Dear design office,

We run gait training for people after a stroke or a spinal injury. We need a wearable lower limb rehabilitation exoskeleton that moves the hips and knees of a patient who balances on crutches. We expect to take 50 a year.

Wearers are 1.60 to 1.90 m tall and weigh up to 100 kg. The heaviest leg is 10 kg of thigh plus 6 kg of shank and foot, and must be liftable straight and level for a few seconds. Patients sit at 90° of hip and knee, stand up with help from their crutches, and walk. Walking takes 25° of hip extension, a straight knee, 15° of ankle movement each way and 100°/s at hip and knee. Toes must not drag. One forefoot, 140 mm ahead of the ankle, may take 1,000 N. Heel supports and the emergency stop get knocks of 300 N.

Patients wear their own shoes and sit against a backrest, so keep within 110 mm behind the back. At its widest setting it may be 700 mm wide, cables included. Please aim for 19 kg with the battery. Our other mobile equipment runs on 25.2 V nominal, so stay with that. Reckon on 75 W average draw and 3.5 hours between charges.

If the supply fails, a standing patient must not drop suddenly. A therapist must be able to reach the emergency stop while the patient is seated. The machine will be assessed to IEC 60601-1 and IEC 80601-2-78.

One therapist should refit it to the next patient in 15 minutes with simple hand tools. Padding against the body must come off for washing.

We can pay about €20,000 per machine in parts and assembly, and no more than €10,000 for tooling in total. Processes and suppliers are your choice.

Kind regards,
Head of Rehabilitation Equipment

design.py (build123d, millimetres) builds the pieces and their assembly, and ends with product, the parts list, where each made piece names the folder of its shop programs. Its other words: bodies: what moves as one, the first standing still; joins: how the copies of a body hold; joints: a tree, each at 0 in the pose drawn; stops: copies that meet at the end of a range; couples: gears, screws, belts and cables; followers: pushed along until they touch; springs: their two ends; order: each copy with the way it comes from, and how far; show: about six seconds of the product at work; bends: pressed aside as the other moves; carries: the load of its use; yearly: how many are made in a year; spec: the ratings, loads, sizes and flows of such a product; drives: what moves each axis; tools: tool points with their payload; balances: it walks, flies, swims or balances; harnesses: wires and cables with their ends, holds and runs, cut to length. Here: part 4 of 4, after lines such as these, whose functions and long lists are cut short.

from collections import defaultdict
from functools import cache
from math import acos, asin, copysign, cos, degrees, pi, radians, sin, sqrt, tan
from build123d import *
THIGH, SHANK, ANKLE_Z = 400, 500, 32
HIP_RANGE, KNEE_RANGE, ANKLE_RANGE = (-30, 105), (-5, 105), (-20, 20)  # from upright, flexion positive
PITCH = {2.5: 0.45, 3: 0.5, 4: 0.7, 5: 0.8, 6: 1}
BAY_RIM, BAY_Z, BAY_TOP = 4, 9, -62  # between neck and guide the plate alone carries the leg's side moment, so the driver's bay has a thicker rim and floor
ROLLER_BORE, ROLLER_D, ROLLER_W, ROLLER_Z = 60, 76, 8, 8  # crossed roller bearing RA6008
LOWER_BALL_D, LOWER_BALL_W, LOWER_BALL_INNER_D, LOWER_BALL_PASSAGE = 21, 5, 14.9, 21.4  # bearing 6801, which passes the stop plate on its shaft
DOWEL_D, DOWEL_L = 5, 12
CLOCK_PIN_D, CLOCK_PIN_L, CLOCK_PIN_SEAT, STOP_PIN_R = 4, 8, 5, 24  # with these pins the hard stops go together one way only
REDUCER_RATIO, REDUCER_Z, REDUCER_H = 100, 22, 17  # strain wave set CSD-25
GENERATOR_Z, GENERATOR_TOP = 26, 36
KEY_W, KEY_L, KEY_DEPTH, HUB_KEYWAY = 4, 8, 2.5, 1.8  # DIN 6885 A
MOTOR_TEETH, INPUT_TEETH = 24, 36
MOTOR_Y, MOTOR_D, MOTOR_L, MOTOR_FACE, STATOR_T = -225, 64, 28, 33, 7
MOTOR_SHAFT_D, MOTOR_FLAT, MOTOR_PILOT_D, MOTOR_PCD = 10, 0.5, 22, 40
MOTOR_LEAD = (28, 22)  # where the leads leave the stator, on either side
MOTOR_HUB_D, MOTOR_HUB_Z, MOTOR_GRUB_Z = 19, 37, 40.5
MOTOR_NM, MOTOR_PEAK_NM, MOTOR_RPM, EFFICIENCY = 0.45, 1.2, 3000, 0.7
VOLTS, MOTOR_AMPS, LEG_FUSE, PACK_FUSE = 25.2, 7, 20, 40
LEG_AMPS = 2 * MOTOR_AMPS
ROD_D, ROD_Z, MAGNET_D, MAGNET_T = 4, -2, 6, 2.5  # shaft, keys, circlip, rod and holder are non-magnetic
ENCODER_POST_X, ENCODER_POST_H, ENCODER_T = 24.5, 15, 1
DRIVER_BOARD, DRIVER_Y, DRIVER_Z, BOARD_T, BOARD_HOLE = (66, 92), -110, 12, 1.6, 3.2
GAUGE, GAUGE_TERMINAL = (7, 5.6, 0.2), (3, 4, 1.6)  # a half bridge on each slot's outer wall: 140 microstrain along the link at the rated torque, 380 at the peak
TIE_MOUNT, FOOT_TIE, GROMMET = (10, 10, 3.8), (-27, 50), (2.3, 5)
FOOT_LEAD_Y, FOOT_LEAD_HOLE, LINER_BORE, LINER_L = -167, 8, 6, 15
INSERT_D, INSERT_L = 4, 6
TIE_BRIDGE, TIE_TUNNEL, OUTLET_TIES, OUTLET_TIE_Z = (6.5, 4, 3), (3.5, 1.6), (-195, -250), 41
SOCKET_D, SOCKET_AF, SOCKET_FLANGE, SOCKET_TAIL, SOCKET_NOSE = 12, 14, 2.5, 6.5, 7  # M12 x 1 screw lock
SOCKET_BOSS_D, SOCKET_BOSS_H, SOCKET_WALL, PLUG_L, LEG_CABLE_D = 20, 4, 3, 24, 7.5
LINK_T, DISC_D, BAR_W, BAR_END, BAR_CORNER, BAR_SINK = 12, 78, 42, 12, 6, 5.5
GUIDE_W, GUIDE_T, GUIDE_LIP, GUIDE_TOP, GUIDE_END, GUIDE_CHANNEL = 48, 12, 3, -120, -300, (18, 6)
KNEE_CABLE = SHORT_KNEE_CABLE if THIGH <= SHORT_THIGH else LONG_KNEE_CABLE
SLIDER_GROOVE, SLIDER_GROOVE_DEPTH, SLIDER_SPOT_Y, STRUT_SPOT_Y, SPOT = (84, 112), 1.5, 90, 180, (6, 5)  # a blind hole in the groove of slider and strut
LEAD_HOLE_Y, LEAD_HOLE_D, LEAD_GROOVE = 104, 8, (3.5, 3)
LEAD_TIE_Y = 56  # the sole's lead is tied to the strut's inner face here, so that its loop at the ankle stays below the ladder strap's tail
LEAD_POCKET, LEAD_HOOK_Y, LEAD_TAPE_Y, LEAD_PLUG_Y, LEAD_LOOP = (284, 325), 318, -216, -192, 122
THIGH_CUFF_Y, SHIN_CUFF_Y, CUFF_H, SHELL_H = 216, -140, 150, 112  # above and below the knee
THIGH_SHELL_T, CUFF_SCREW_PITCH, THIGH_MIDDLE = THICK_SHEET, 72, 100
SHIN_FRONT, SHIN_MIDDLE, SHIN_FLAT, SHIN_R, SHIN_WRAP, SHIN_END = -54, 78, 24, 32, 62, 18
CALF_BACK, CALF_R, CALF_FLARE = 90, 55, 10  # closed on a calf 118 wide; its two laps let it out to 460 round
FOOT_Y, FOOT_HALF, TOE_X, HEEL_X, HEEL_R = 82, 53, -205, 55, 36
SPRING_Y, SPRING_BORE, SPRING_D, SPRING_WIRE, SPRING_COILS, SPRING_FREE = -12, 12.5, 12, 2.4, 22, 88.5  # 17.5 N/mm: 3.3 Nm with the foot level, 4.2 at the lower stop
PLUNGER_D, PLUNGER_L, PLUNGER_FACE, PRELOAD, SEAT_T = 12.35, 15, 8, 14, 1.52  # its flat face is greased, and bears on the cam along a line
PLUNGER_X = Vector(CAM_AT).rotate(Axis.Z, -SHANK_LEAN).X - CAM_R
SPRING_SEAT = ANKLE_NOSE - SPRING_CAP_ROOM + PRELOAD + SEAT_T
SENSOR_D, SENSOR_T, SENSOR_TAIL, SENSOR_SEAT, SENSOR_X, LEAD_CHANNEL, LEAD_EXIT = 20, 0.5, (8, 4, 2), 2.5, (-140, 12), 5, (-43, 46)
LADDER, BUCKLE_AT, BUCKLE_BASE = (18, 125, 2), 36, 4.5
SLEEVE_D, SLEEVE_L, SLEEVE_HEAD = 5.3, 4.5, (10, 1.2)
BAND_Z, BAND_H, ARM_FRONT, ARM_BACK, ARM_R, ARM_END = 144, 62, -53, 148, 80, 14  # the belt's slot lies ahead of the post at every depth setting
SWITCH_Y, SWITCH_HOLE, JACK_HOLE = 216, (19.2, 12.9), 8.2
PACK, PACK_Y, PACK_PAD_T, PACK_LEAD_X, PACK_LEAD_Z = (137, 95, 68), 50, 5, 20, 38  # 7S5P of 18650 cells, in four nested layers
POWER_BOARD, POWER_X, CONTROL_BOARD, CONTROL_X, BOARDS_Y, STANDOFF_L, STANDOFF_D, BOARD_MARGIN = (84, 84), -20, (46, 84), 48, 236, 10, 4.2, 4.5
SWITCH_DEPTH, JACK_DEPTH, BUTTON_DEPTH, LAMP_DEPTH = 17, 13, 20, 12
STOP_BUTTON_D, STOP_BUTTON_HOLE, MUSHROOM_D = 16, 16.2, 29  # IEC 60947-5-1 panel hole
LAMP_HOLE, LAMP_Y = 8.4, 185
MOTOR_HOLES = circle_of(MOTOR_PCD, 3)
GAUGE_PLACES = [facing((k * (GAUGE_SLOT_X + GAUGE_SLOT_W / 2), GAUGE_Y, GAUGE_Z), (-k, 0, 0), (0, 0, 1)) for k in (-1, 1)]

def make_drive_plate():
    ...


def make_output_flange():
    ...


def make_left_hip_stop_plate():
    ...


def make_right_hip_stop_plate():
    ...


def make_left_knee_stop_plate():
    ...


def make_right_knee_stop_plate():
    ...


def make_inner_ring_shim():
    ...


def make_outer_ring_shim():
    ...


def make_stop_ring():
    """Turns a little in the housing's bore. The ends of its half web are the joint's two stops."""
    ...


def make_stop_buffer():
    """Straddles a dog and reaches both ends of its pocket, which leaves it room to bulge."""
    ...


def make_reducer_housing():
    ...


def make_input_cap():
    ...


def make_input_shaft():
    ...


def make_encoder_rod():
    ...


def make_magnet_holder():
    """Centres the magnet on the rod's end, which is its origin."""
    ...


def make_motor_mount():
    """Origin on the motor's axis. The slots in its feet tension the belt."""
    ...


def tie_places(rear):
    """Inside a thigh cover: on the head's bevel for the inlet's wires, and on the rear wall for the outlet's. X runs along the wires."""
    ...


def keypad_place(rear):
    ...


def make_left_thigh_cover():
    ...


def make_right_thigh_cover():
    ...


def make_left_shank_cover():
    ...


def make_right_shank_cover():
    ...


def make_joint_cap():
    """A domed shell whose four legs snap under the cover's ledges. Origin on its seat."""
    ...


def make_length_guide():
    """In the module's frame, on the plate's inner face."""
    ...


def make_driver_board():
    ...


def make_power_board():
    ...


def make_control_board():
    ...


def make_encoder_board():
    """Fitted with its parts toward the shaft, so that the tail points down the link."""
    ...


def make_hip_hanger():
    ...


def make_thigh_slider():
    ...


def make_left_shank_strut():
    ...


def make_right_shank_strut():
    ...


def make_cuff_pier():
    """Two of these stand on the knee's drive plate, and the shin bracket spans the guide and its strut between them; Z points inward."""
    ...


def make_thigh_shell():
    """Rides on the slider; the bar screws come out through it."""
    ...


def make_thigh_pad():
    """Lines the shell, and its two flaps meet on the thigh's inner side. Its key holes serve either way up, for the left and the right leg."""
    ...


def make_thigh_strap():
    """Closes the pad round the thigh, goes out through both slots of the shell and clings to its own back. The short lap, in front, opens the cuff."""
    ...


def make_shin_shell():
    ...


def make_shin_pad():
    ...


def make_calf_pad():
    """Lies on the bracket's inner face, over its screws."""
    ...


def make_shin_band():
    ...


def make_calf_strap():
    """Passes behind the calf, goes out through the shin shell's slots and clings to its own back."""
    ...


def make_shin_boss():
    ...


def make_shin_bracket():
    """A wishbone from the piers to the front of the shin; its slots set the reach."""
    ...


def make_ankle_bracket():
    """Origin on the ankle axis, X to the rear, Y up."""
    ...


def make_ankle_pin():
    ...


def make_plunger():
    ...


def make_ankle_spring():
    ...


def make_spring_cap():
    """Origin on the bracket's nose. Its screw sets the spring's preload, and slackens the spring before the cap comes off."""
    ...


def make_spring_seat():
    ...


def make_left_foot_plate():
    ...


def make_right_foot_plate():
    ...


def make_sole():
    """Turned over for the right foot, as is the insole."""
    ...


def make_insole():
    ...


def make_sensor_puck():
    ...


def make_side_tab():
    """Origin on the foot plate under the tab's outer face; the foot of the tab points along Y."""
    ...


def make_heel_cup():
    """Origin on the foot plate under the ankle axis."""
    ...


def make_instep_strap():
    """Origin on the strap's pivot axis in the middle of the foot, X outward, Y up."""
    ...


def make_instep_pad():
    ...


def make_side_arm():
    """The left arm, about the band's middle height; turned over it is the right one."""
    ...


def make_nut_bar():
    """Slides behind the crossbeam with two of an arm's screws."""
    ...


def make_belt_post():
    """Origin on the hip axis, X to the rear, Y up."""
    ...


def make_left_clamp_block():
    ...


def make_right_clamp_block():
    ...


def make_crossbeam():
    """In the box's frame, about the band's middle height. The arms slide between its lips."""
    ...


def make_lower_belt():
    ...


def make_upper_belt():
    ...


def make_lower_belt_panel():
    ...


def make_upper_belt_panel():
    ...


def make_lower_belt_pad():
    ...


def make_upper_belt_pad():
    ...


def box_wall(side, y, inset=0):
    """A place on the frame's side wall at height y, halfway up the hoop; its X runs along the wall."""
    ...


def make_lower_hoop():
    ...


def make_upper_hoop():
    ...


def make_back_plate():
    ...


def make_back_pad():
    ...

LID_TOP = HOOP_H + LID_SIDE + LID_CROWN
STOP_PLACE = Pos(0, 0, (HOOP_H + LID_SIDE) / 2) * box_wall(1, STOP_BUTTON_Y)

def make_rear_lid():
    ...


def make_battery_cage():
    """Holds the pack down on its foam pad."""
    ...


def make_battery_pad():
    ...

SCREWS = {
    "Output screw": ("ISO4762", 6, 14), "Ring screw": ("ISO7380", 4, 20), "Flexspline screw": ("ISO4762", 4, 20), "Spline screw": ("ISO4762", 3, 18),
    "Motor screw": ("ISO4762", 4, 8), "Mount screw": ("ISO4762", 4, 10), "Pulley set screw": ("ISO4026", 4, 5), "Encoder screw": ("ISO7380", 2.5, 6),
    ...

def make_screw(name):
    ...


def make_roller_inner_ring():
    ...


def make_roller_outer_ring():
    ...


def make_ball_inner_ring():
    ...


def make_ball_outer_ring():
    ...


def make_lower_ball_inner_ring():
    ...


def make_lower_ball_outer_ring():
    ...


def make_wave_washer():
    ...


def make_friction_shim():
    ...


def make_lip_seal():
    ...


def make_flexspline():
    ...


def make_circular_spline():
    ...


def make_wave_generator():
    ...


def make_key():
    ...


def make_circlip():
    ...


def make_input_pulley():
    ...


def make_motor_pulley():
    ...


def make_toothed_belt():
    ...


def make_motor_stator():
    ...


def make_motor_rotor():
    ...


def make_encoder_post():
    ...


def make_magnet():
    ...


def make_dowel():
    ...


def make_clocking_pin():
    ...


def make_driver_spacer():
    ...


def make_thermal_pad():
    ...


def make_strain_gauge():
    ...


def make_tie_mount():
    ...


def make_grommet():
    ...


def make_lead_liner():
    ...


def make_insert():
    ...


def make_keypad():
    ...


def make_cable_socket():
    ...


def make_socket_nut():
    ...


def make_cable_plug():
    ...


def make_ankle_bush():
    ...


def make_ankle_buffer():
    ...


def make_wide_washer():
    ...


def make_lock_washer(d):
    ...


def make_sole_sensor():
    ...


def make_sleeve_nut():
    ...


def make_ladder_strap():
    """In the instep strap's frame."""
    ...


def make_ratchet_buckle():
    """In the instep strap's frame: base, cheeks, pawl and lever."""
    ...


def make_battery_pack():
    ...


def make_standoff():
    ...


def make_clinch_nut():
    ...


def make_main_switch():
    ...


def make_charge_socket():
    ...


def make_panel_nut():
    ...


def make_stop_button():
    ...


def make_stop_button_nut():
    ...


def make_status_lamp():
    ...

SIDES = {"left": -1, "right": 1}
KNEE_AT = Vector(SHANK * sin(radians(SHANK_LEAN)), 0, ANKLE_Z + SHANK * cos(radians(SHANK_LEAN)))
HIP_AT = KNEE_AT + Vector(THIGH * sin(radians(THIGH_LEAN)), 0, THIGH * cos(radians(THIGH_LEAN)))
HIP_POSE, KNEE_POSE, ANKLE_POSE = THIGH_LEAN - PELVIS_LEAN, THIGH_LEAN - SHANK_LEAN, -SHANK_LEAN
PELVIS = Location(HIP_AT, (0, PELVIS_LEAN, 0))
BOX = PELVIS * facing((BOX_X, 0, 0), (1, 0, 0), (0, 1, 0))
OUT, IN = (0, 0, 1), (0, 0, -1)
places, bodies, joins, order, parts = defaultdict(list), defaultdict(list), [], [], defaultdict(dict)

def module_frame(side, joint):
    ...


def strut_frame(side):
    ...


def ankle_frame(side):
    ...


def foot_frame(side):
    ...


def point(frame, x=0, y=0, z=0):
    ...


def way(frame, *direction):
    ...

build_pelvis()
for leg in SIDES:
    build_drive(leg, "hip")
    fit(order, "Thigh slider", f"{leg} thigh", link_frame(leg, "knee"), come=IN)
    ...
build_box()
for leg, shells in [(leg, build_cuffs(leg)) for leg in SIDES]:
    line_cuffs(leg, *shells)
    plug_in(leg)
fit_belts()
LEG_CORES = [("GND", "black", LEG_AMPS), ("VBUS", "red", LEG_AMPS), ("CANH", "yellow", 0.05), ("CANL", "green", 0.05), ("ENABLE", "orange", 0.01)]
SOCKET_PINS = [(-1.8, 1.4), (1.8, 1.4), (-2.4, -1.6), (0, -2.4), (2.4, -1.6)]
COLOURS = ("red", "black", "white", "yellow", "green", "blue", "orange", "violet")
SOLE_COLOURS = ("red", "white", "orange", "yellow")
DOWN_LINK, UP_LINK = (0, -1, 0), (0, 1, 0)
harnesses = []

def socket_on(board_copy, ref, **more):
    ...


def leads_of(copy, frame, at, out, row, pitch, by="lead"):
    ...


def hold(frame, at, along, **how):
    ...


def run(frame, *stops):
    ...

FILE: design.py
def plain_harness(name, after, frame, first, second, nets, size, amps, *stops, colours=COLOURS, holds=None, **cover):
    """Wires from pin to like pin of two ends."""
    harnesses.append({"name": name, "after": after, "ends": {"a": first, "b": second}, "holds": holds or {}, "runs": [{"via": run(frame, "a", *stops, "b"), **cover}],
                      "wires": [[net, f"a.{n}", f"b.{n}", f"{size} {colour}", amps] for n, (net, colour) in enumerate(zip(nets, colours), 1)]})


def pigtail(name, after, socket, power, bus, holds, runs, nets=None):
    """From the back of a leg cable's socket to a supply plug and a bus plug."""
    copy, frame = socket
    tail = {"on": copy, "by": "solder", "at": point(frame, z=-SOCKET_TAIL), "out": way(frame, *IN), "pins": {str(n): point(frame, x, y, -SOCKET_TAIL) for n, (x, y) in enumerate(SOCKET_PINS, 1)}}
    wires = [[(nets or {}).get(net, net), f"socket.{n}", f"power.{n}" if n < 3 else f"bus.{n - 2}", f"{'AWG16' if n < 3 else 'AWG28'} silicone {colour}", amps] for n, (net, colour, amps) in enumerate(LEG_CORES, 1)]
    harnesses.append({"name": name, "after": after, "ends": {"socket": tail, "power": power, "bus": bus}, "holds": holds, "runs": runs, "wires": wires})


def wire_drive(side, joint):
    name, frame, rear = f"{side} {joint}", module_frame(side, joint), -SIDES[side]
    got = parts[name]
    driver, after, stator = got["driver"], got["bolted"], got["motor"][0]
    x, y, z = MOTOR_LEAD[0], MOTOR_Y + MOTOR_LEAD[1], MOTOR_FACE - STATOR_T / 2
    plain_harness(f"{name} phases", after, frame, leads_of(stator, frame, (x, y, z), UP_LINK, (1, 0, 0), 2.5), socket_on(driver, "J5"),
                  "UVW", "AWG18 silicone", MOTOR_AMPS, 57, (29, -186, 27), (14, -176, 22), cover="braid")
    plain_harness(f"{name} motor sensors", after, frame, leads_of(stator, frame, (-x, y, z), UP_LINK, (1, 0, 0), 0.95), socket_on(driver, "J6"),
                  ("+3V3", "GND", "HALL1", "HALL2", "HALL3", "ENCA", "ENCB", "MOTORNTC"), "AWG28 silicone", 0.03, 60, (-25, -170, 31))
    plain_harness(f"{name} encoder", after, frame, socket_on(got["encoder"], "J1"), socket_on(driver, "J7"),
                  ("+3V3", "GND", "CS", "SCK", "MISO", "MOSI"), "AWG30 PTFE", 0.02, 60, (0, -58, 48))
    halves = {end: leads_of(gauge, frame * place, ((GAUGE[0] + GAUGE_TERMINAL[0]) / 2, 0, GAUGE_TERMINAL[2] / 2), (1, 0, 0), (0, 1, 0), 1) for end, gauge, place in zip("ab", got["gauges"], GAUGE_PLACES)}
    bridge = (("+3V3", "a.1"), ("GAUGEP", "a.2"), ("GAUGEN", "b.2"), ("GND", "a.3"), ("GND", "b.1"), ("+3V3", "b.3"))
    harnesses.append({"name": f"{name} gauges", "after": after, "ends": {**halves, "driver": socket_on(driver, "J8")},
                      "runs": [run(frame, "a", 50, (-26, -54, 31), "driver"), run(frame, "b", 75, (22, -51, 28), (-6, -62, 33), "driver")],
                      "wires": [[net, start, f"driver.{n}", f"AWG30 PTFE {colour}", 0.01] for n, ((net, start), colour) in enumerate(zip(bridge, COLOURS), 1)]})
    plain_harness(f"{name} keypad", after, frame, leads_of(got["keypad"], frame * keypad_place(rear), (0, 0, 0), IN, (1, 0, 0), 1.2), socket_on(driver, "J9"),
                  ("KEY1", "KEY2", "GND"), "AWG28 silicone", 0.01, 80, *([(-24, -88, 24), (-12, -76, 26), (5, -73, 30)] if rear > 0 else [(26, -84, 27), (21, -100, 24), (12, -92, 25), (13, -76, 29)]))
    supply = (got["sockets"][0], socket_on(driver, "J1"), socket_on(driver, "J2"))
    if joint == "knee":
        pigtail(f"{name} inlet", after, *supply, {"fork": hold(frame, (rear * 19, -102, 35), DOWN_LINK)},
                [run(frame, "socket", 37, (rear * 21, -80, 31), "fork"), run(frame, "fork", 70, (rear * 10, -115, 36), (0, -98, 41), "power"), run(frame, "fork", 55, (rear * 12, -113, 31), (rear * 4, -96, 31), "bus")])
        return
    after = got["sockets"][1][0]
    head, upper, lower = (hold(frame * place, (0, 0, TIE_BRIDGE[2] + 3), (1, 0, 0), tie=got["cover"]) for place in tie_places(rear))
    pigtail(f"{name} inlet", after, *supply, {"head": head, "fork": hold(frame, (28, -52, 42), (0, -1, -0.3))},
            [run(frame, "socket", 75, (3, 35, 49), (20, 29, 52), (34, 18, 51), "head", 60, "fork"), run(frame, "fork", 58, (20, -77, 40), "power"), run(frame, "fork", 72, (20, -84, 34), "bus")])
    pigtail(f"{side} outlet", after, got["sockets"][1], socket_on(driver, "J3"), socket_on(driver, "J4", keyed="J2 and J4 carry the same bus"), {"upper": upper, "lower": lower, "fork": hold(frame, (0, -130, 37), DOWN_LINK)},
            [run(frame, "power", 42, "fork"), run(frame, "bus", 36, "fork"), run(frame, "fork", 82, (rear * 18, -158, 35), "upper", 57, "lower", 58, (rear * 12, -272, 45), "socket")])


def wire_sole(side):
    k, got, deck, strut, knee = SIDES[side], parts[f"{side} ankle"], foot_frame(side), strut_frame(side), module_frame(side, "knee")
    x, z, groove, tied = LEAD_EXIT[0], -SENSOR_SEAT / 2, LINK_T - LEAD_GROOVE[1] / 2, TIE_MOUNT[2] + 1.3
    ends = {name: leads_of(copy, deck, (at + j * (SENSOR_D + SENSOR_TAIL[0]) / 2, 0, z), (j, 0, 0), (0, 1, 0), 0.8) for name, copy, at, j in zip(("toe", "heel"), got["sensors"], SENSOR_X, (1, -1))}
    drive, lane, channel, nets = parts[f"{side} knee"], (GUIDE_CHANNEL[0] - LEAD_GROOVE[0]) / 2, GUIDE_CHANNEL[1] / 2 - GUIDE_T, ("+3V3", "HEEL", "+3V3", "TOE")
    bight = (LEAD_HOOK_Y - SHANK + LEAD_TAPE_Y + pi * lane - LEAD_LOOP) / 2
    plug, socket = ({"on": drive["guide"], "by": "PicoBlade 4", "at": point(knee, lane / 2, LEAD_PLUG_Y, channel), "out": way(knee, *out), "row": way(knee, 1, 0, 0)} for out in (DOWN_LINK, UP_LINK))
    # Laid on the bench, on foot and strut; it is plugged and taped into the guide's channel while the strut is still held off the guide
    harnesses.append({
        "name": f"{side} sole", "after": got["cup"], "ends": {**ends, "plug": {**plug, "mates": f"{side} sole tail.a"}},
        "holds": {"fork": hold(deck, (x, k * 9, z), (0, k, 0)), "foot": hold(deck, (FOOT_TIE[0], k * FOOT_TIE[1], tied), (1, 0, 0), tie=got["tie mount"]),
                  "strut": hold(strut, (0, LEAD_TIE_Y, -tied), UP_LINK, tie=got["strut tie mount"]),
                  "grommet": hold(strut, (0, LEAD_HOLE_Y, GROMMET[1] / 2), OUT, by=got["grommet"]), "guide": hold(knee, (lane, LEAD_TAPE_Y, channel + 1.7), UP_LINK, by="tape", on=drive["guide"]),
                  **{name: hold(strut, (*at, groove), along, by="glue", on=got["strut"]) for name, at, along in
                     (("low", (0, LEAD_HOLE_Y + 14), UP_LINK), ("middle", (0, STRUT_SPOT_Y + 14), UP_LINK), ("high", (0, LEAD_POCKET[0] - 14), UP_LINK), ("hook", (-lane, LEAD_HOOK_Y), DOWN_LINK))}},
        "runs": [["toe", 91, "fork"], ["heel", 53, "fork"], ["fork", 56, point(deck, x, k * 42, z), point(deck, x + 3, k * 49, 4), "foot"],
                 {"via": run(strut, "foot", 98, (0, 20, -10), "strut", 52, (0, LEAD_HOLE_Y - 4, -4), "grommet", 20, "low", 76.1, "middle", 76.1, "high",
                             85, (lane, LEAD_HOOK_Y, groove), (0, LEAD_POCKET[1] + lane, groove), "hook"), "cover": "grey sleeve"},
                 {"via": run(knee, "hook", LEAD_LOOP, (-lane, bight, channel), (0, bight - lane, channel), (lane, bight, channel), "guide", 21, "plug"), "cover": "grey sleeve"}],
        "wires": [[net, start, f"plug.{n}", f"AWG30 PTFE {colour}", 0.01] for n, (net, start, colour) in enumerate(zip(nets, ("heel.1", "heel.2", "toe.1", "toe.2"), SOLE_COLOURS), 1)]})
    plain_harness(f"{side} sole tail", drive["bolted"], knee, socket, socket_on(drive["driver"], "J10", fitted_in_place=True), nets, "AWG30 PTFE", 0.01,
                  80, (0, FOOT_LEAD_Y - 8, channel), (0, FOOT_LEAD_Y, 2), (2, FOOT_LEAD_Y + 3, 13), (14, -160, 18), (21, -157, 26), colours=SOLE_COLOURS)


def leg_cable(name, first, second, *stops):
    ends = {end: {"on": socket, "drawn": plug, "by": "M12 5", "amps": 20, "mm2": 2.5, "at": point(frame, z=SOCKET_FLANGE + PLUG_L), "out": way(frame, *OUT)} for end, (socket, plug, frame) in zip("ab", (first, second))}
    cores = [[net, str(n), str(n), colour + " 2.5 mm2" * (n < 3), amps] for n, (net, colour, amps) in enumerate(LEG_CORES, 1)]
    # A hybrid cable of 2 x 2.5 and 3 x 0.14 mm2, with a twisted and screened CAN pair
    harnesses.append({"name": name, "ends": ends, "runs": [["a", *stops, "b"]], "cables": [{"kind": "5x0.14 screened robot cable", "d": LEG_CABLE_D, "from": "a", "to": "b", "cores": cores}]})


def wire_box():
    got = parts["box"]
    power, control, after = got["power"], got["control"], got["equipped"]
    supply, status = (leads_of(got["pack"], BOX, (k * PACK_LEAD_X, PACK_Y + PACK[1] / 2, PACK_LEAD_Z), UP_LINK, (1, 0, 0), pitch) for k, pitch in ((-1, 7), (1, 1.5)))
    plain_harness("pack", after, BOX, supply, socket_on(power, "J1"), ("GND", "PACK"), "AWG12 silicone", 2 * LEG_AMPS, 122, (-20, BAND_Z + 20, 46), colours=("black", "red"))
    plain_harness("pack status", after, BOX, status, socket_on(control, "J5"), ("PACKNTC", "SMBC", "SMBD"), "AWG28 silicone", 0.01, 165, (36, BAND_Z + 20, 32), (62, 212, 34))
    for (side, k), socket, (leg, bus) in zip(SIDES.items(), got["sockets"], (("J3", "J2"), ("J4", "J3"))):
        letter, keyed = side[0].upper(), "left and right are marked by a ring of red or green"
        pigtail(f"{side} feed", after, socket, socket_on(power, leg, keyed=keyed), socket_on(control, bus, keyed=keyed), {"fork": hold(BOX, (k * 56, BAND_Z + 22, 42), (-k * 0.4, 1, 0))},
                [["socket", 37, "fork"], ["fork", 60 + 15 * k, "power"], ["fork", 88 - 32 * k, "bus"]], {"VBUS": "VBUS" + letter, "CANH": letter + "CANH", "CANL": letter + "CANL"})
    plain_harness("main switch", after, BOX, leads_of(got["switch"], BOX * box_wall(-1, SWITCH_Y), (0, 0, -SWITCH_DEPTH), IN, (1, 0, 0), 7, "solder"), socket_on(power, "J5"),
                  ("VFUSED", "SWON"), "AWG22 silicone", 1, 70, (-64, 238, 30))
    plain_harness("charge inlet", after, BOX, leads_of(got["jack"], BOX * box_wall(1, SWITCH_Y), (0, 0, -JACK_DEPTH), IN, (1, 0, 0), 3.5, "solder"), socket_on(power, "J8"),
                  ("CHARGE", "GND"), "AWG22 silicone", 2, 95, (50, 235, 32))
    plain_harness("board link", after, BOX, socket_on(power, "J7"), socket_on(control, "J1"), ("+3V3", "GND", "ARM", "ENABLE", "VSENSE"), "AWG28 silicone", 0.2, 55, (18, 275, 28))
    plain_harness("stop button", after, BOX, leads_of(got["stop"], BOX * STOP_PLACE, (0, 0, -BUTTON_DEPTH), IN, (1, 0, 0), 3.5, "solder"), socket_on(power, "J6"),
                  ("VSW", "VSAFE", "STOPFEED", "ENABLE"), "AWG22 silicone", 1, 151, (40, 232, 42), (10, 266, 46))
    plain_harness("status lamp", after, BOX, leads_of(got["lamp"], BOX, (0, LAMP_Y, LID_TOP - LAMP_DEPTH), IN, (1, 0, 0), 2.5), socket_on(control, "J4"),
                  ("LAMP", "LAMPLOW"), "AWG28 silicone", 0.01, 141, (0, LAMP_Y, 58), (16, 198, 50), (36, 236, 48))


wire_box()
for leg in SIDES:
    wire_drive(leg, "hip")
    wire_drive(leg, "knee")
    wire_sole(leg)
    leg_cable(f"{leg} hip cable", *parts[leg]["plugs"][:2], 380, point(PELVIS, 90, SIDES[leg] * 270, 130), point(PELVIS, 172, SIDES[leg] * 275, 118))
    leg_cable(f"{leg} knee cable", *parts[leg]["plugs"][2:], KNEE_CABLE, point(module_frame(leg, "knee"), -SIDES[leg] * 160, -40, 42))

# ================================================================ assembly
def placed(name, piece):
    return [place * piece for place in places[name]]


if __name__ == "__main__":
    assembly = Compound(children=[
        *placed("Crossbeam", make_crossbeam()),  # Crossbeam
        *placed("Side arm", make_side_arm()),  # Side arm
        *placed("Nut bar", make_nut_bar()),  # Nut bar
        *placed("Arm screw", make_screw("Arm screw")),  # Arm screw
        *placed("Belt post", make_belt_post()),  # Belt post
        *placed("Hip hanger", make_hip_hanger()),  # Hip hanger
        *placed("Left clamp block", make_left_clamp_block()),  # Left clamp block
        *placed("Hanger screw", make_screw("Hanger screw")),  # Hanger screw
        *placed("Block screw", make_screw("Block screw")),  # Block screw
        *placed("Block set screw", make_screw("Block set screw")),  # Block set screw
        *placed("Block bottom screw", make_screw("Block bottom screw")),  # Block bottom screw
        *placed("Right clamp block", make_right_clamp_block()),  # Right clamp block
        *placed("Drive plate", make_drive_plate()),  # Drive plate
        *placed("Lip seal", make_lip_seal()),  # Lip seal
        *placed("Clocking pin", make_clocking_pin()),  # Clocking pin
        *placed("Roller outer ring", make_roller_outer_ring()),  # Roller outer ring
        *placed("Roller inner ring", make_roller_inner_ring()),  # Roller inner ring
        *placed("Output flange", make_output_flange()),  # Output flange
        *placed("Dowel", make_dowel()),  # Dowel
        *placed("Encoder rod", make_encoder_rod()),  # Encoder rod
        *placed("Wave washer", make_wave_washer()),  # Wave washer
        *placed("Lower ball outer ring", make_lower_ball_outer_ring()),  # Lower ball outer ring
        *placed("Lower ball inner ring", make_lower_ball_inner_ring()),  # Lower ball inner ring
        *placed("Ball outer ring", make_ball_outer_ring()),  # Ball outer ring
        *placed("Ball inner ring", make_ball_inner_ring()),  # Ball inner ring
        *placed("Friction shim", make_friction_shim()),  # Friction shim
        *placed("Inner ring shim", make_inner_ring_shim()),  # Inner ring shim
        *placed("Left hip stop plate", make_left_hip_stop_plate()),  # Left hip stop plate
        *placed("Outer ring shim", make_outer_ring_shim()),  # Outer ring shim
        *placed("Reducer housing", make_reducer_housing()),  # Reducer housing
        *placed("Stop ring", make_stop_ring()),  # Stop ring
        *placed("Stop buffer", make_stop_buffer()),  # Stop buffer
        *placed("Ring screw", make_screw("Ring screw")),  # Ring screw
        *placed("Flexspline", make_flexspline()),  # Flexspline
        *placed("Flexspline screw", make_screw("Flexspline screw")),  # Flexspline screw
        *placed("Circular spline", make_circular_spline()),  # Circular spline
        *placed("Input shaft", make_input_shaft()),  # Input shaft
        *placed("Key", make_key()),  # Key
        *placed("Wave generator", make_wave_generator()),  # Wave generator
        *placed("Input cap", make_input_cap()),  # Input cap
        *placed("Spline screw", make_screw("Spline screw")),  # Spline screw
        *placed("Input pulley", make_input_pulley()),  # Input pulley
        *placed("Circlip", make_circlip()),  # Circlip
        *placed("Magnet holder", make_magnet_holder()),  # Magnet holder
        *placed("Magnet", make_magnet()),  # Magnet
        *placed("Motor mount", make_motor_mount()),  # Motor mount
        *placed("Motor stator", make_motor_stator()),  # Motor stator
        *placed("Motor rotor", make_motor_rotor()),  # Motor rotor
        *placed("Motor screw", make_screw("Motor screw")),  # Motor screw
        *placed("Motor pulley", make_motor_pulley()),  # Motor pulley
        *placed("Pulley set screw", make_screw("Pulley set screw")),  # Pulley set screw
        *placed("Toothed belt", make_toothed_belt()),  # Toothed belt
        *placed("Mount screw", make_screw("Mount screw")),  # Mount screw
        *placed("Strain gauge", make_strain_gauge()),  # Strain gauge
        *placed("Thermal pad", make_thermal_pad()),  # Thermal pad
        *placed("Driver spacer", make_driver_spacer()),  # Driver spacer
        *placed("Driver board", make_driver_board()),  # Driver board
        *placed("Driver screw", make_screw("Driver screw")),  # Driver screw
        *placed("Encoder post", make_encoder_post()),  # Encoder post
        *placed("Encoder board", make_encoder_board()),  # Encoder board
        *placed("Encoder screw", make_screw("Encoder screw")),  # Encoder screw
        *placed("Length guide", make_length_guide()),  # Length guide
        *placed("Guide screw", make_screw("Guide screw")),  # Guide screw
        *placed("Output screw", make_screw("Output screw")),  # Output screw
        *placed("Thigh slider", make_thigh_slider()),  # Thigh slider
        *placed("Bar screw", make_screw("Bar screw")),  # Bar screw
        *placed("Left knee stop plate", make_left_knee_stop_plate()),  # Left knee stop plate
        *placed("Lead liner", make_lead_liner()),  # Lead liner
        *placed("Left foot plate", make_left_foot_plate()),  # Left foot plate
        *placed("Ankle bracket", make_ankle_bracket()),  # Ankle bracket
        *placed("Ankle screw", make_screw("Ankle screw")),  # Ankle screw
        *placed("Sole", make_sole()),  # Sole
        *placed("Sole sensor", make_sole_sensor()),  # Sole sensor
        *placed("Sensor puck", make_sensor_puck()),  # Sensor puck
        *placed("Tie mount", make_tie_mount()),  # Tie mount
        *placed("Side tab", make_side_tab()),  # Side tab
        *placed("Tab screw", make_screw("Tab screw")),  # Tab screw
        *placed("Instep strap", make_instep_strap()),  # Instep strap
        *placed("Ratchet buckle", make_ratchet_buckle()),  # Ratchet buckle
        *placed("Ladder strap", make_ladder_strap()),  # Ladder strap
        *placed("Strap screw", make_screw("Strap screw")),  # Strap screw
        *placed("Instep pad", make_instep_pad()),  # Instep pad
        *placed("Sleeve nut", make_sleeve_nut()),  # Sleeve nut
        *placed("Left shank strut", make_left_shank_strut()),  # Left shank strut
        *placed("Ankle bush", make_ankle_bush()),  # Ankle bush
        *placed("Grommet", make_grommet()),  # Grommet
        *placed("Ankle pin", make_ankle_pin()),  # Ankle pin
        *placed("Wide washer", make_wide_washer()),  # Wide washer
        *placed("Pin screw", make_screw("Pin screw")),  # Pin screw
        *placed("Ankle buffer", make_ankle_buffer()),  # Ankle buffer
        *placed("Plunger", make_plunger()),  # Plunger
        *placed("Ankle spring", make_ankle_spring()),  # Ankle spring
        *placed("Spring seat", make_spring_seat()),  # Spring seat
        *placed("Spring cap", make_spring_cap()),  # Spring cap
        *placed("Cap screw", make_screw("Cap screw")),  # Cap screw
        *placed("Preload screw", make_screw("Preload screw")),  # Preload screw
        *placed("Heel cup", make_heel_cup()),  # Heel cup

        *placed("Left thigh cover", make_left_thigh_cover()),  # Left thigh cover
        *placed("Insert", make_insert()),  # Insert
        *placed("Joint cap", make_joint_cap()),  # Joint cap
        *placed("Keypad", make_keypad()),  # Keypad
        *placed("Socket nut", make_socket_nut()),  # Socket nut
        *placed("Cable socket", make_cable_socket()),  # Cable socket
        *placed("Cover screw", make_screw("Cover screw")),  # Cover screw
        *placed("Left shank cover", make_left_shank_cover()),  # Left shank cover
        *placed("Right hip stop plate", make_right_hip_stop_plate()),  # Right hip stop plate
        *placed("Right knee stop plate", make_right_knee_stop_plate()),  # Right knee stop plate
        *placed("Right foot plate", make_right_foot_plate()),  # Right foot plate
        *placed("Right shank strut", make_right_shank_strut()),  # Right shank strut
        *placed("Right thigh cover", make_right_thigh_cover()),  # Right thigh cover
        *placed("Right shank cover", make_right_shank_cover()),  # Right shank cover
        *placed("Back plate", make_back_plate()),  # Back plate
        *placed("Lower hoop", make_lower_hoop()),  # Lower hoop
        *placed("Upper hoop", make_upper_hoop()),  # Upper hoop
        *placed("Standoff", make_standoff()),  # Standoff
        *placed("Clinch nut", make_clinch_nut()),  # Clinch nut
        *placed("Main switch", make_main_switch()),  # Main switch
        *placed("Charge socket", make_charge_socket()),  # Charge socket
        *placed("Panel nut", make_panel_nut()),  # Panel nut
        *placed("Back plate screw", make_screw("Back plate screw")),  # Back plate screw
        *placed("Power board", make_power_board()),  # Power board
        *placed("Control board", make_control_board()),  # Control board
        *placed("Board screw", make_screw("Board screw")),  # Board screw
        *placed("Battery pad", make_battery_pad()),  # Battery pad
        *placed("Battery pack", make_battery_pack()),  # Battery pack
        *placed("Battery cage", make_battery_cage()),  # Battery cage
        *placed("Box screw", make_screw("Box screw")),  # Box screw
        *placed("Rear lid", make_rear_lid()),  # Rear lid
        *placed("Stop button", make_stop_button()),  # Stop button
        *placed("Stop button nut", make_stop_button_nut()),  # Stop button nut
        *placed("Status lamp", make_status_lamp()),  # Status lamp
        *placed("Back pad", make_back_pad()),  # Back pad
        *placed("Cuff pier", make_cuff_pier()),  # Cuff pier
        *placed("Pier screw", make_screw("Pier screw")),  # Pier screw
        *placed("Thigh shell", make_thigh_shell()),  # Thigh shell
        *placed("Cuff screw", make_screw("Cuff screw")),  # Cuff screw
        *placed("Shin shell", make_shin_shell()),  # Shin shell
        *placed("Shin boss", make_shin_boss()),  # Shin boss
        *placed("Shell screw", make_screw("Shell screw")),  # Shell screw
        *placed("Shin band", make_shin_band()),  # Shin band
        *placed("Shin bracket", make_shin_bracket()),  # Shin bracket
        *placed("Bracket screw", make_screw("Bracket screw")),  # Bracket screw
        *placed("Bracket washer", make_lock_washer(5)),  # Bracket washer
        *placed("Reach washer", make_lock_washer(6)),  # Reach washer
        *placed("Reach screw", make_screw("Reach screw")),  # Reach screw
        *placed("Calf pad", make_calf_pad()),  # Calf pad
        *placed("Thigh strap", make_thigh_strap()),  # Thigh strap
        *placed("Thigh pad", make_thigh_pad()),  # Thigh pad
        *placed("Calf strap", make_calf_strap()),  # Calf strap
        *placed("Shin pad", make_shin_pad()),  # Shin pad
        *placed("Insole", make_insole()),  # Insole
        *placed("Cable plug", make_cable_plug()),  # Cable plug
        *placed("Lower belt", make_lower_belt()),  # Lower belt
        *placed("Lower belt panel", make_lower_belt_panel()),  # Lower belt panel
        *placed("Lower belt pad", make_lower_belt_pad()),  # Lower belt pad
        *placed("Upper belt", make_upper_belt()),  # Upper belt
        *placed("Upper belt panel", make_upper_belt_panel()),  # Upper belt panel
        *placed("Upper belt pad", make_upper_belt_pad()),  # Upper belt pad
    ])


# ================================================================ product
def thread(male, d, start, end, pitch=None):
    return {"male": male, "d": d, "pitch": pitch or PITCH[d], "from": list(start), "to": list(end)}


SILVER, RED, CLOTH = "#cfd3d4 paint", "#8e1c11 paint", "black fabric"
MADE = {
    ("aluminium 7075-T6", "anodised aluminium"): ["Drive plate", "Output flange", "Left hip stop plate", "Right hip stop plate", "Left knee stop plate", "Right knee stop plate", "Reducer housing",
                                                  "Input cap", "Length guide", "Hip hanger", "Thigh slider", "Left shank strut", "Right shank strut", "Shin bracket", "Ankle bracket", "Spring cap", "Crossbeam",
                                                  "Side arm", "Belt post"],
    ("aluminium 7075-T6", "black paint"): ["Left foot plate", "Right foot plate"],
    ("aluminium 6061-T6", "anodised aluminium"): ["Cuff pier", "Shin shell", "Shin boss", "Left clamp block", "Right clamp block", "Magnet holder"],
    ("aluminium 5052-H32", "anodised aluminium"): ["Motor mount", "Side tab", "Heel cup", "Spring seat"],
    ("aluminium 6061-T6", "black paint"): ["Thigh shell"],
    ("aluminium 5052-H32", SILVER): ["Back plate", "Lower hoop", "Upper hoop"],
    ("alloy steel 42CrMo4", "blackened steel"): ["Ankle pin", "Stop ring"],
    ("mild steel S235", "zinc steel"): ["Nut bar"],
    ("stainless steel 303", "stainless steel"): ["Input shaft", "Encoder rod"],
    ("acetal (POM)", "white plastic"): ["Plunger"],
    ("spring steel", "steel"): ["Ankle spring", "Inner ring shim", "Outer ring shim"],
    ("PA12", RED): ["Left thigh cover", "Right thigh cover", "Left shank cover", "Right shank cover", "Rear lid"],
    ("PA12", "#cc1a10 paint"): ["Joint cap"],
    ("PA12", "grey plastic"): ["Battery cage"],
    ("PC", "white plastic"): ["Instep strap"],
    ("rubber", "black rubber"): ["Sole"],
    ("rubber", "#c9c29a rubber"): ["Stop buffer"],  # urethane, 95 Shore A
    ("rubber", "dark grey rubber"): ["Insole", "Sensor puck"],
    ("fabric", CLOTH): ["Thigh strap", "Calf strap", "Shin band", "Lower belt", "Upper belt", "Lower belt panel", "Upper belt panel"],
    ("foam", CLOTH): ["Thigh pad", "Shin pad", "Calf pad", "Instep pad", "Lower belt pad", "Upper belt pad", "Back pad"],  # foam with nylon jersey laminated to both faces
    ("foam", "black foam"): ["Battery pad"],
    ("FR4", "green"): ["Driver board", "Encoder board", "Power board", "Control board"],
}
REDUCER = "strain wave reducer CSD-25-100 component set, keyed 12 bore"
MOTOR = "flat brushless motor 64 x 28, 24 V 140 W, 0.45 Nm at 3000 rpm, with Hall sensors, 4096-count encoder and thermistor"
ROLLER = "crossed roller bearing RA6008, 60 x 76 x 8"
LEG_CONNECTOR = "light vehicle type with M12 x 1 screw lock, 2 x 20 A and 3 signal contacts"
RATCHET = "ratchet buckle with 18 mm ladder strap"
BOUGHT = {
    **{name: {"bought": f"{standard} M{d}x{length}", "finish": "blackened steel"} for name, (standard, d, length) in SCREWS.items()},
    "Flexspline": {"bought": REDUCER, "material": "steel", "grams": 35},
    "Circular spline": {"bought": REDUCER, "material": "steel", "grams": 145},
    "Wave generator": {"bought": REDUCER, "material": "steel", "grams": 80},
    "Motor stator": {"bought": MOTOR, "finish": "black anodised aluminium", "grams": 240, "threads": [thread(False, 4, (x, y, MOTOR_FACE), (x, y, MOTOR_FACE - STATOR_T)) for x, y in MOTOR_HOLES]},
    "Motor rotor": {"bought": MOTOR, "finish": "steel", "grams": 160},
    "Roller inner ring": {"bought": ROLLER, "material": "bearing steel", "grams": 42},
    "Roller outer ring": {"bought": ROLLER, "material": "bearing steel", "grams": 48},
    "Ball inner ring": {"bought": "BEARING 6901"},  # 6901-2RS, sealed on both sides
    "Ball outer ring": {"bought": "BEARING 6901"},
    "Lower ball inner ring": {"bought": "BEARING 6801"},  # 6801-2RS
    "Lower ball outer ring": {"bought": "BEARING 6801"},
    "Wave washer": {"bought": f"wave washer for a {LOWER_BALL_D} mm bearing seat, 1.2 high when free", "material": "spring steel", "grams": 0.4},
    "Friction shim": {"bought": "diamond-coated friction shim for a size 25 flexspline, friction 0.5", "material": "steel", "finish": "nickel", "grams": 1},
    "Lip seal": {"bought": "radial shaft seal 68 x 78 x 5", "material": "rubber NBR", "finish": "black rubber", "grams": 9},
    "Key": {"bought": f"parallel key DIN 6885 A {KEY_W}x{KEY_W}x{KEY_L}, A4", "material": "stainless steel 316", "grams": 1},
    "Circlip": {"bought": "circlip DIN 471 12x1, bronze", "material": "phosphor bronze", "finish": "bronze", "grams": 0.5, "flexible": True},
    "Dowel": {"bought": f"ISO2338 {DOWEL_D}x{DOWEL_L}"},
    "Clocking pin": {"bought": f"ISO2338 {CLOCK_PIN_D}x{CLOCK_PIN_L}"},
    "Input pulley": {"bought": f"timing pulley HTD 3M, {INPUT_TEETH} teeth, 12 bore with keyway", "material": "aluminium", "grams": 21},
    "Motor pulley": {"bought": f"timing pulley HTD 3M, {MOTOR_TEETH} teeth, 10 bore", "material": "aluminium", "grams": 12,
                     "threads": [thread(False, 4, (MOTOR_HUB_D / 2, 0, MOTOR_GRUB_Z), (MOTOR_SHAFT_D / 2, 0, MOTOR_GRUB_Z))]},
    "Toothed belt": {"bought": "toothed belt HTD 540-3M-9", "material": "rubber CR", "finish": "black rubber", "grams": 13},
    "Magnet": {"bought": f"encoder magnet {MAGNET_D} x {MAGNET_T}, N35, magnetised across its diameter", "finish": "nickel", "grams": 0.5},
    "Encoder post": {"bought": f"hexagon spacer M2.5 x {ENCODER_POST_H}, male and female", "material": "brass", "finish": "brass", "grams": 2.5,
                     "threads": [thread(True, 2.5, (0, 0, 0), (0, 0, -4.5)), thread(False, 2.5, (0, 0, ENCODER_POST_H), (0, 0, ENCODER_POST_H - 7))]},
    "Driver spacer": {"bought": f"spacer sleeve 3.2 x 6 x {DRIVER_Z - BAY_Z}", "material": "PA6", "finish": "white plastic", "grams": 0.1},
    "Thermal pad": {"bought": "thermal gap pad 38 x 10 x 1, 3 W/mK", "material": "silicone", "finish": "blue rubber", "grams": 1},
    "Strain gauge": {"bought": "strain gauge half bridge, two grids at right angles, 350 ohm, with leads", "finish": "#b5651d plastic", "grams": 0.1},
    "Tie mount": {"bought": "adhesive cable tie mount 10 x 10", "material": "PA6", "finish": "black plastic", "grams": 0.2},
    "Grommet": {"bought": "push-in strain relief grommet for an 8 hole and a 2.3 cable", "material": "rubber", "finish": "black rubber", "grams": 0.4},
    "Lead liner": {"bought": f"sleeve grommet {LINER_BORE} x {FOOT_LEAD_HOLE} x {LINER_L}", "material": "rubber", "finish": "black rubber", "grams": 0.5},
    "Insert": {"bought": f"INSERT M3x{INSERT_L}"},
    "Keypad": {"bought": "membrane keypad, two keys, with leads", "finish": "light grey plastic", "grams": 2},
    "Cable socket": {"bought": f"panel socket, {LEG_CONNECTOR}", "material": "brass", "finish": "nickel", "grams": 11,
                     "threads": [thread(True, SOCKET_D, (0, 0, 0), (0, 0, -SOCKET_TAIL), 1), thread(True, SOCKET_D, (0, 0, SOCKET_FLANGE), (0, 0, SOCKET_FLANGE + SOCKET_NOSE), 1)]},
    "Socket nut": {"bought": "panel nut M12 x 1", "material": "brass", "finish": "nickel", "grams": 1.2, "threads": [thread(False, SOCKET_D, (0, 0, 0), (0, 0, SOCKET_FLANGE), 1)]},
    "Cable plug": {"bought": f"short overmoulded plug, {LEG_CONNECTOR}", "finish": "black plastic", "grams": 12, "threads": [thread(False, SOCKET_D, (0, 0, 0), (0, 0, SOCKET_NOSE + 0.5), 1)]},
    "Ankle bush": {"bought": "flanged plain bush 12 x 14 x 6, steel-backed PTFE, 250 MPa", "material": "steel", "finish": "steel", "grams": 3},
    "Ankle buffer": {"bought": "urethane spring rod 6 x 27, 90 Shore A", "material": "rubber", "finish": "#c9c29a rubber", "grams": 1},
    "Wide washer": {"bought": "washer DIN 7349 M5", "material": "steel", "finish": "zinc steel", "grams": 2.4},
    **{name: {"bought": f"wedge-lock washer pair DIN 25201 M{d}", "material": "steel", "finish": "zinc steel", "grams": grams} for name, d, grams in (("Bracket washer", 5, 0.5), ("Reach washer", 6, 0.7))},
    "Sole sensor": {"bought": "piezoresistive film force sensor 20 x 0.5, 1000 N, with two leads", "finish": "dark grey plastic", "grams": 0.5},
    "Sleeve nut": {"bought": "slotted sleeve nut M4, flat head", "material": "stainless steel 304", "finish": "stainless steel", "grams": 1, "threads": [thread(False, 4, (0, 0, -SLEEVE_L), (0, 0, SLEEVE_HEAD[1]))]},
    "Ladder strap": {"bought": RATCHET, "material": "PA6", "finish": "white plastic", "grams": 6},
    "Ratchet buckle": {"bought": RATCHET, "material": "aluminium", "finish": "aluminium", "grams": 20, "threads": [thread(False, 4, (FOOT_HALF - BUCKLE_BASE, BUCKLE_AT, 0), (FOOT_HALF, BUCKLE_AT, 0))]},
    "Battery pack": {"bought": "lithium-ion pack 7S5P 25.2 V 14.25 Ah, 40 A and 80 A for 10 s, with protection board, thermistor, SMBus gauge and leads", "finish": "blue plastic", "grams": 1850},
    "Standoff": {"bought": f"STANDOFF M3x{STANDOFF_L}"},
    "Clinch nut": {"bought": "CLINCH M3"},
    "Main switch": {"bought": "SWITCH rocker", "finish": "black plastic"},
    "Charge socket": {"bought": "JACK 5.5x2.1"},
    "Panel nut": {"bought": "panel nut M8 x 1", "material": "brass", "finish": "nickel", "grams": 1, "threads": [thread(False, 8, (0, 0, 0), (0, 0, 2), 1)]},
    "Stop button": {"bought": f"emergency stop button {STOP_BUTTON_D} mm, short body, latching, 2 NC contacts 30 V 3 A", "finish": "red plastic", "grams": 20,
                    "threads": [thread(True, STOP_BUTTON_D, (0, 0, 0), (0, 0, -BUTTON_DEPTH), 1)]},
    "Stop button nut": {"bought": f"panel nut M{STOP_BUTTON_D} x 1", "finish": "black plastic", "grams": 1, "threads": [thread(False, STOP_BUTTON_D, (0, 0, 0), (0, 0, 4), 1)]},
    "Status lamp": {"bought": "panel LED M8, green, 2 V 10 mA, with leads", "finish": "green plastic", "grams": 2, "threads": [thread(True, 8, (0, 0, 0), (0, 0, -LAMP_DEPTH), 1)]},
}
GEARING = REDUCER_RATIO * INPUT_TEETH / MOTOR_TEETH
RATED_NM, PEAK_NM = (round(torque * GEARING * EFFICIENCY) for torque in (MOTOR_NM, MOTOR_PEAK_NM))  # the peak is for moments only: from step to step the drivers keep to the reducer's 110 Nm
WEARER_NEWTONS, THIGH_KG, SHANK_KG = 1000, 10, 6  # a wearer of 100 kg; the shank with its foot
KNOCK_NEWTONS, FOREFOOT = 300, -SENSOR_X[0]

# Thigh and shank length, pelvis width and depth, the shin cuffs, belts and buckles are settings, each drawn locked at one size
joints, couples, drives = [], [], []
for leg in SIDES:
    for joint, on, moves, at, sense, limits, pose in (("hip", "pelvis", f"{leg} thigh", HIP_AT, 1, HIP_RANGE, HIP_POSE), ("knee", f"{leg} thigh", f"{leg} shank", KNEE_AT, -1, KNEE_RANGE, KNEE_POSE)):
        name, frame, axis, got = f"{leg} {joint}", module_frame(leg, joint), [0, sense, 0], parts[f"{leg} {joint}"]
        joints += [{"name": name, "type": "hinge", "on": on, "moves": moves, "at": point(frame, z=ROLLER_Z + ROLLER_W / 2), "axis": axis, "range": [a - pose for a in limits]},
                   {"name": f"{name} input", "type": "hinge", "on": moves, "moves": f"{name} input", "at": point(frame, z=GENERATOR_TOP), "axis": axis},
                   {"name": f"{name} rotor", "type": "hinge", "on": moves, "moves": f"{name} rotor", "at": point(frame, 0, MOTOR_Y, MOTOR_FACE), "axis": axis}]
        couples += [{"follows": f"{name} input", "drive": name, "ratio": REDUCER_RATIO, "between": [got["generator"], got["flexspline"]], "unit": True},
                    {"follows": f"{name} rotor", "drive": f"{name} input", "between": [got["motor pulley"], got["input pulley"]], "belt": got["belt"]}]
        drives.append({"joint": name, "by": got["motor"], "rated": RATED_NM, "peak": PEAK_NM, "speed": 6 * MOTOR_RPM / GEARING, "brake": False})
    joints += [{"name": f"{leg} ankle", "type": "hinge", "on": f"{leg} shank", "moves": f"{leg} foot", "at": point(ankle_frame(leg)), "axis": [0, 1, 0], "range": [a - ANKLE_POSE for a in ANKLE_RANGE],
                "after": {f"{leg} hip": 45, f"{leg} knee": 50}, "holds_by": "load"},
               {"name": f"{leg} plunger", "type": "slide", "on": f"{leg} foot", "moves": f"{leg} plunger", "at": point(ankle_frame(leg), PLUNGER_X - PLUNGER_L, SPRING_Y), "axis": [1, 0, 0], "range": [-8, 2]}]
ANKLES = [(leg, parts[f"{leg} ankle"]) for leg in SIDES]


def posture(left, right, seconds):
    """Hip, knee and ankle angles from upright."""
    return {"move": {f"{leg} {joint}": angle - pose for leg, angles in (("left", left), ("right", right))
                     for joint, angle, pose in zip(("hip", "knee", "ankle"), angles, (HIP_POSE, KNEE_POSE, ANKLE_POSE))}, "seconds": seconds}


STANDING, SITTING = (HIP_POSE, KNEE_POSE, ANKLE_POSE), (98, 100, 12)
STANCE, SWING, HEEL_STRIKE, PUSH_OFF = (14, 8, 4), (48, 62, 12), (32, 8, -12), (0, 10, 18)

product = {
    "name": "Lower limb rehabilitation exoskeleton",
    "yearly": 50,
    "pieces": {**{name: {"folder": name.lower().replace(" ", "_"), "material": material, "finish": finish} for (material, finish), names in MADE.items() for name in names}, **BOUGHT},
    "bodies": dict(bodies),
    "joins": joins,
    "joints": joints,
    "couples": couples,
    "drives": drives,
    "stops": [{"joint": f"{leg} ankle", "at": end - ANKLE_POSE, "between": [got["strut"], got["bracket"]]} for leg, got in ANKLES for end in ANKLE_RANGE],
    "followers": [{"joint": f"{leg} plunger", "between": [got["plunger"], got["strut"]], "toward": 1} for leg, got in ANKLES],
    "springs": [{"copy": got["spring"], "from": [f"{leg} foot", point(ankle_frame(leg), SPRING_SEAT, SPRING_Y)], "to": [f"{leg} plunger", point(ankle_frame(leg), PLUNGER_X - PLUNGER_L, SPRING_Y)]} for leg, got in ANKLES],
    "bends": [[got["buffer"], got["strut"]] for _, got in ANKLES],
    "tools": [{"on": parts[f"{leg} {joint}"]["shell"], "at": point(places[shell][n], *middle), "payload_kg": kg} for n, leg in enumerate(SIDES)
              for joint, shell, middle, kg in (("hip", "Thigh shell", (0, THIGH_MIDDLE), THIGH_KG), ("knee", "Shin shell", ((SHIN_FRONT + CALF_BACK) / 2, SHIN_MIDDLE), SHANK_KG))],
    "carries": [{"on": [got["plate"] for _, got in ANKLES], "newtons": WEARER_NEWTONS}],
    "balances": True,  # it walks, but the wearer keeps the balance, on crutches
    "harnesses": harnesses,
    "order": order,
    "show": [posture(SITTING, SITTING, 1.3), posture(STANDING, STANDING, 1.3), posture(SWING, STANCE, 0.6), posture(HEEL_STRIKE, PUSH_OFF, 0.6),
             posture(STANCE, SWING, 0.6), posture(PUSH_OFF, HEEL_STRIKE, 0.6), posture(SWING, STANCE, 0.6), posture(STANDING, STANDING, 0.6)],
    "spec": {"grams": 19000, "volts": VOLTS, "watts": 75, "run_hours": 3.5,
             "loads": [{"on": parts["left hip"]["shell"], "newtons": round(1000 * PEAK_NM / (THIGH - THIGH_CUFF_Y)), "way": [1, 0, 0]},
                       {"on": parts["left knee"]["shell"], "newtons": round(1000 * PEAK_NM / -SHIN_CUFF_Y), "way": [-1, 0, 0]},
                       {"joint": "left ankle", "newton_metres": WEARER_NEWTONS * FOREFOOT / 1000},
                       {"on": parts["left ankle"]["cup"], "newtons": KNOCK_NEWTONS, "way": [1, 0, 0]},
                       {"on": parts["box"]["stop"], "newtons": KNOCK_NEWTONS, "way": way(BOX * STOP_PLACE, *IN)}]},
}
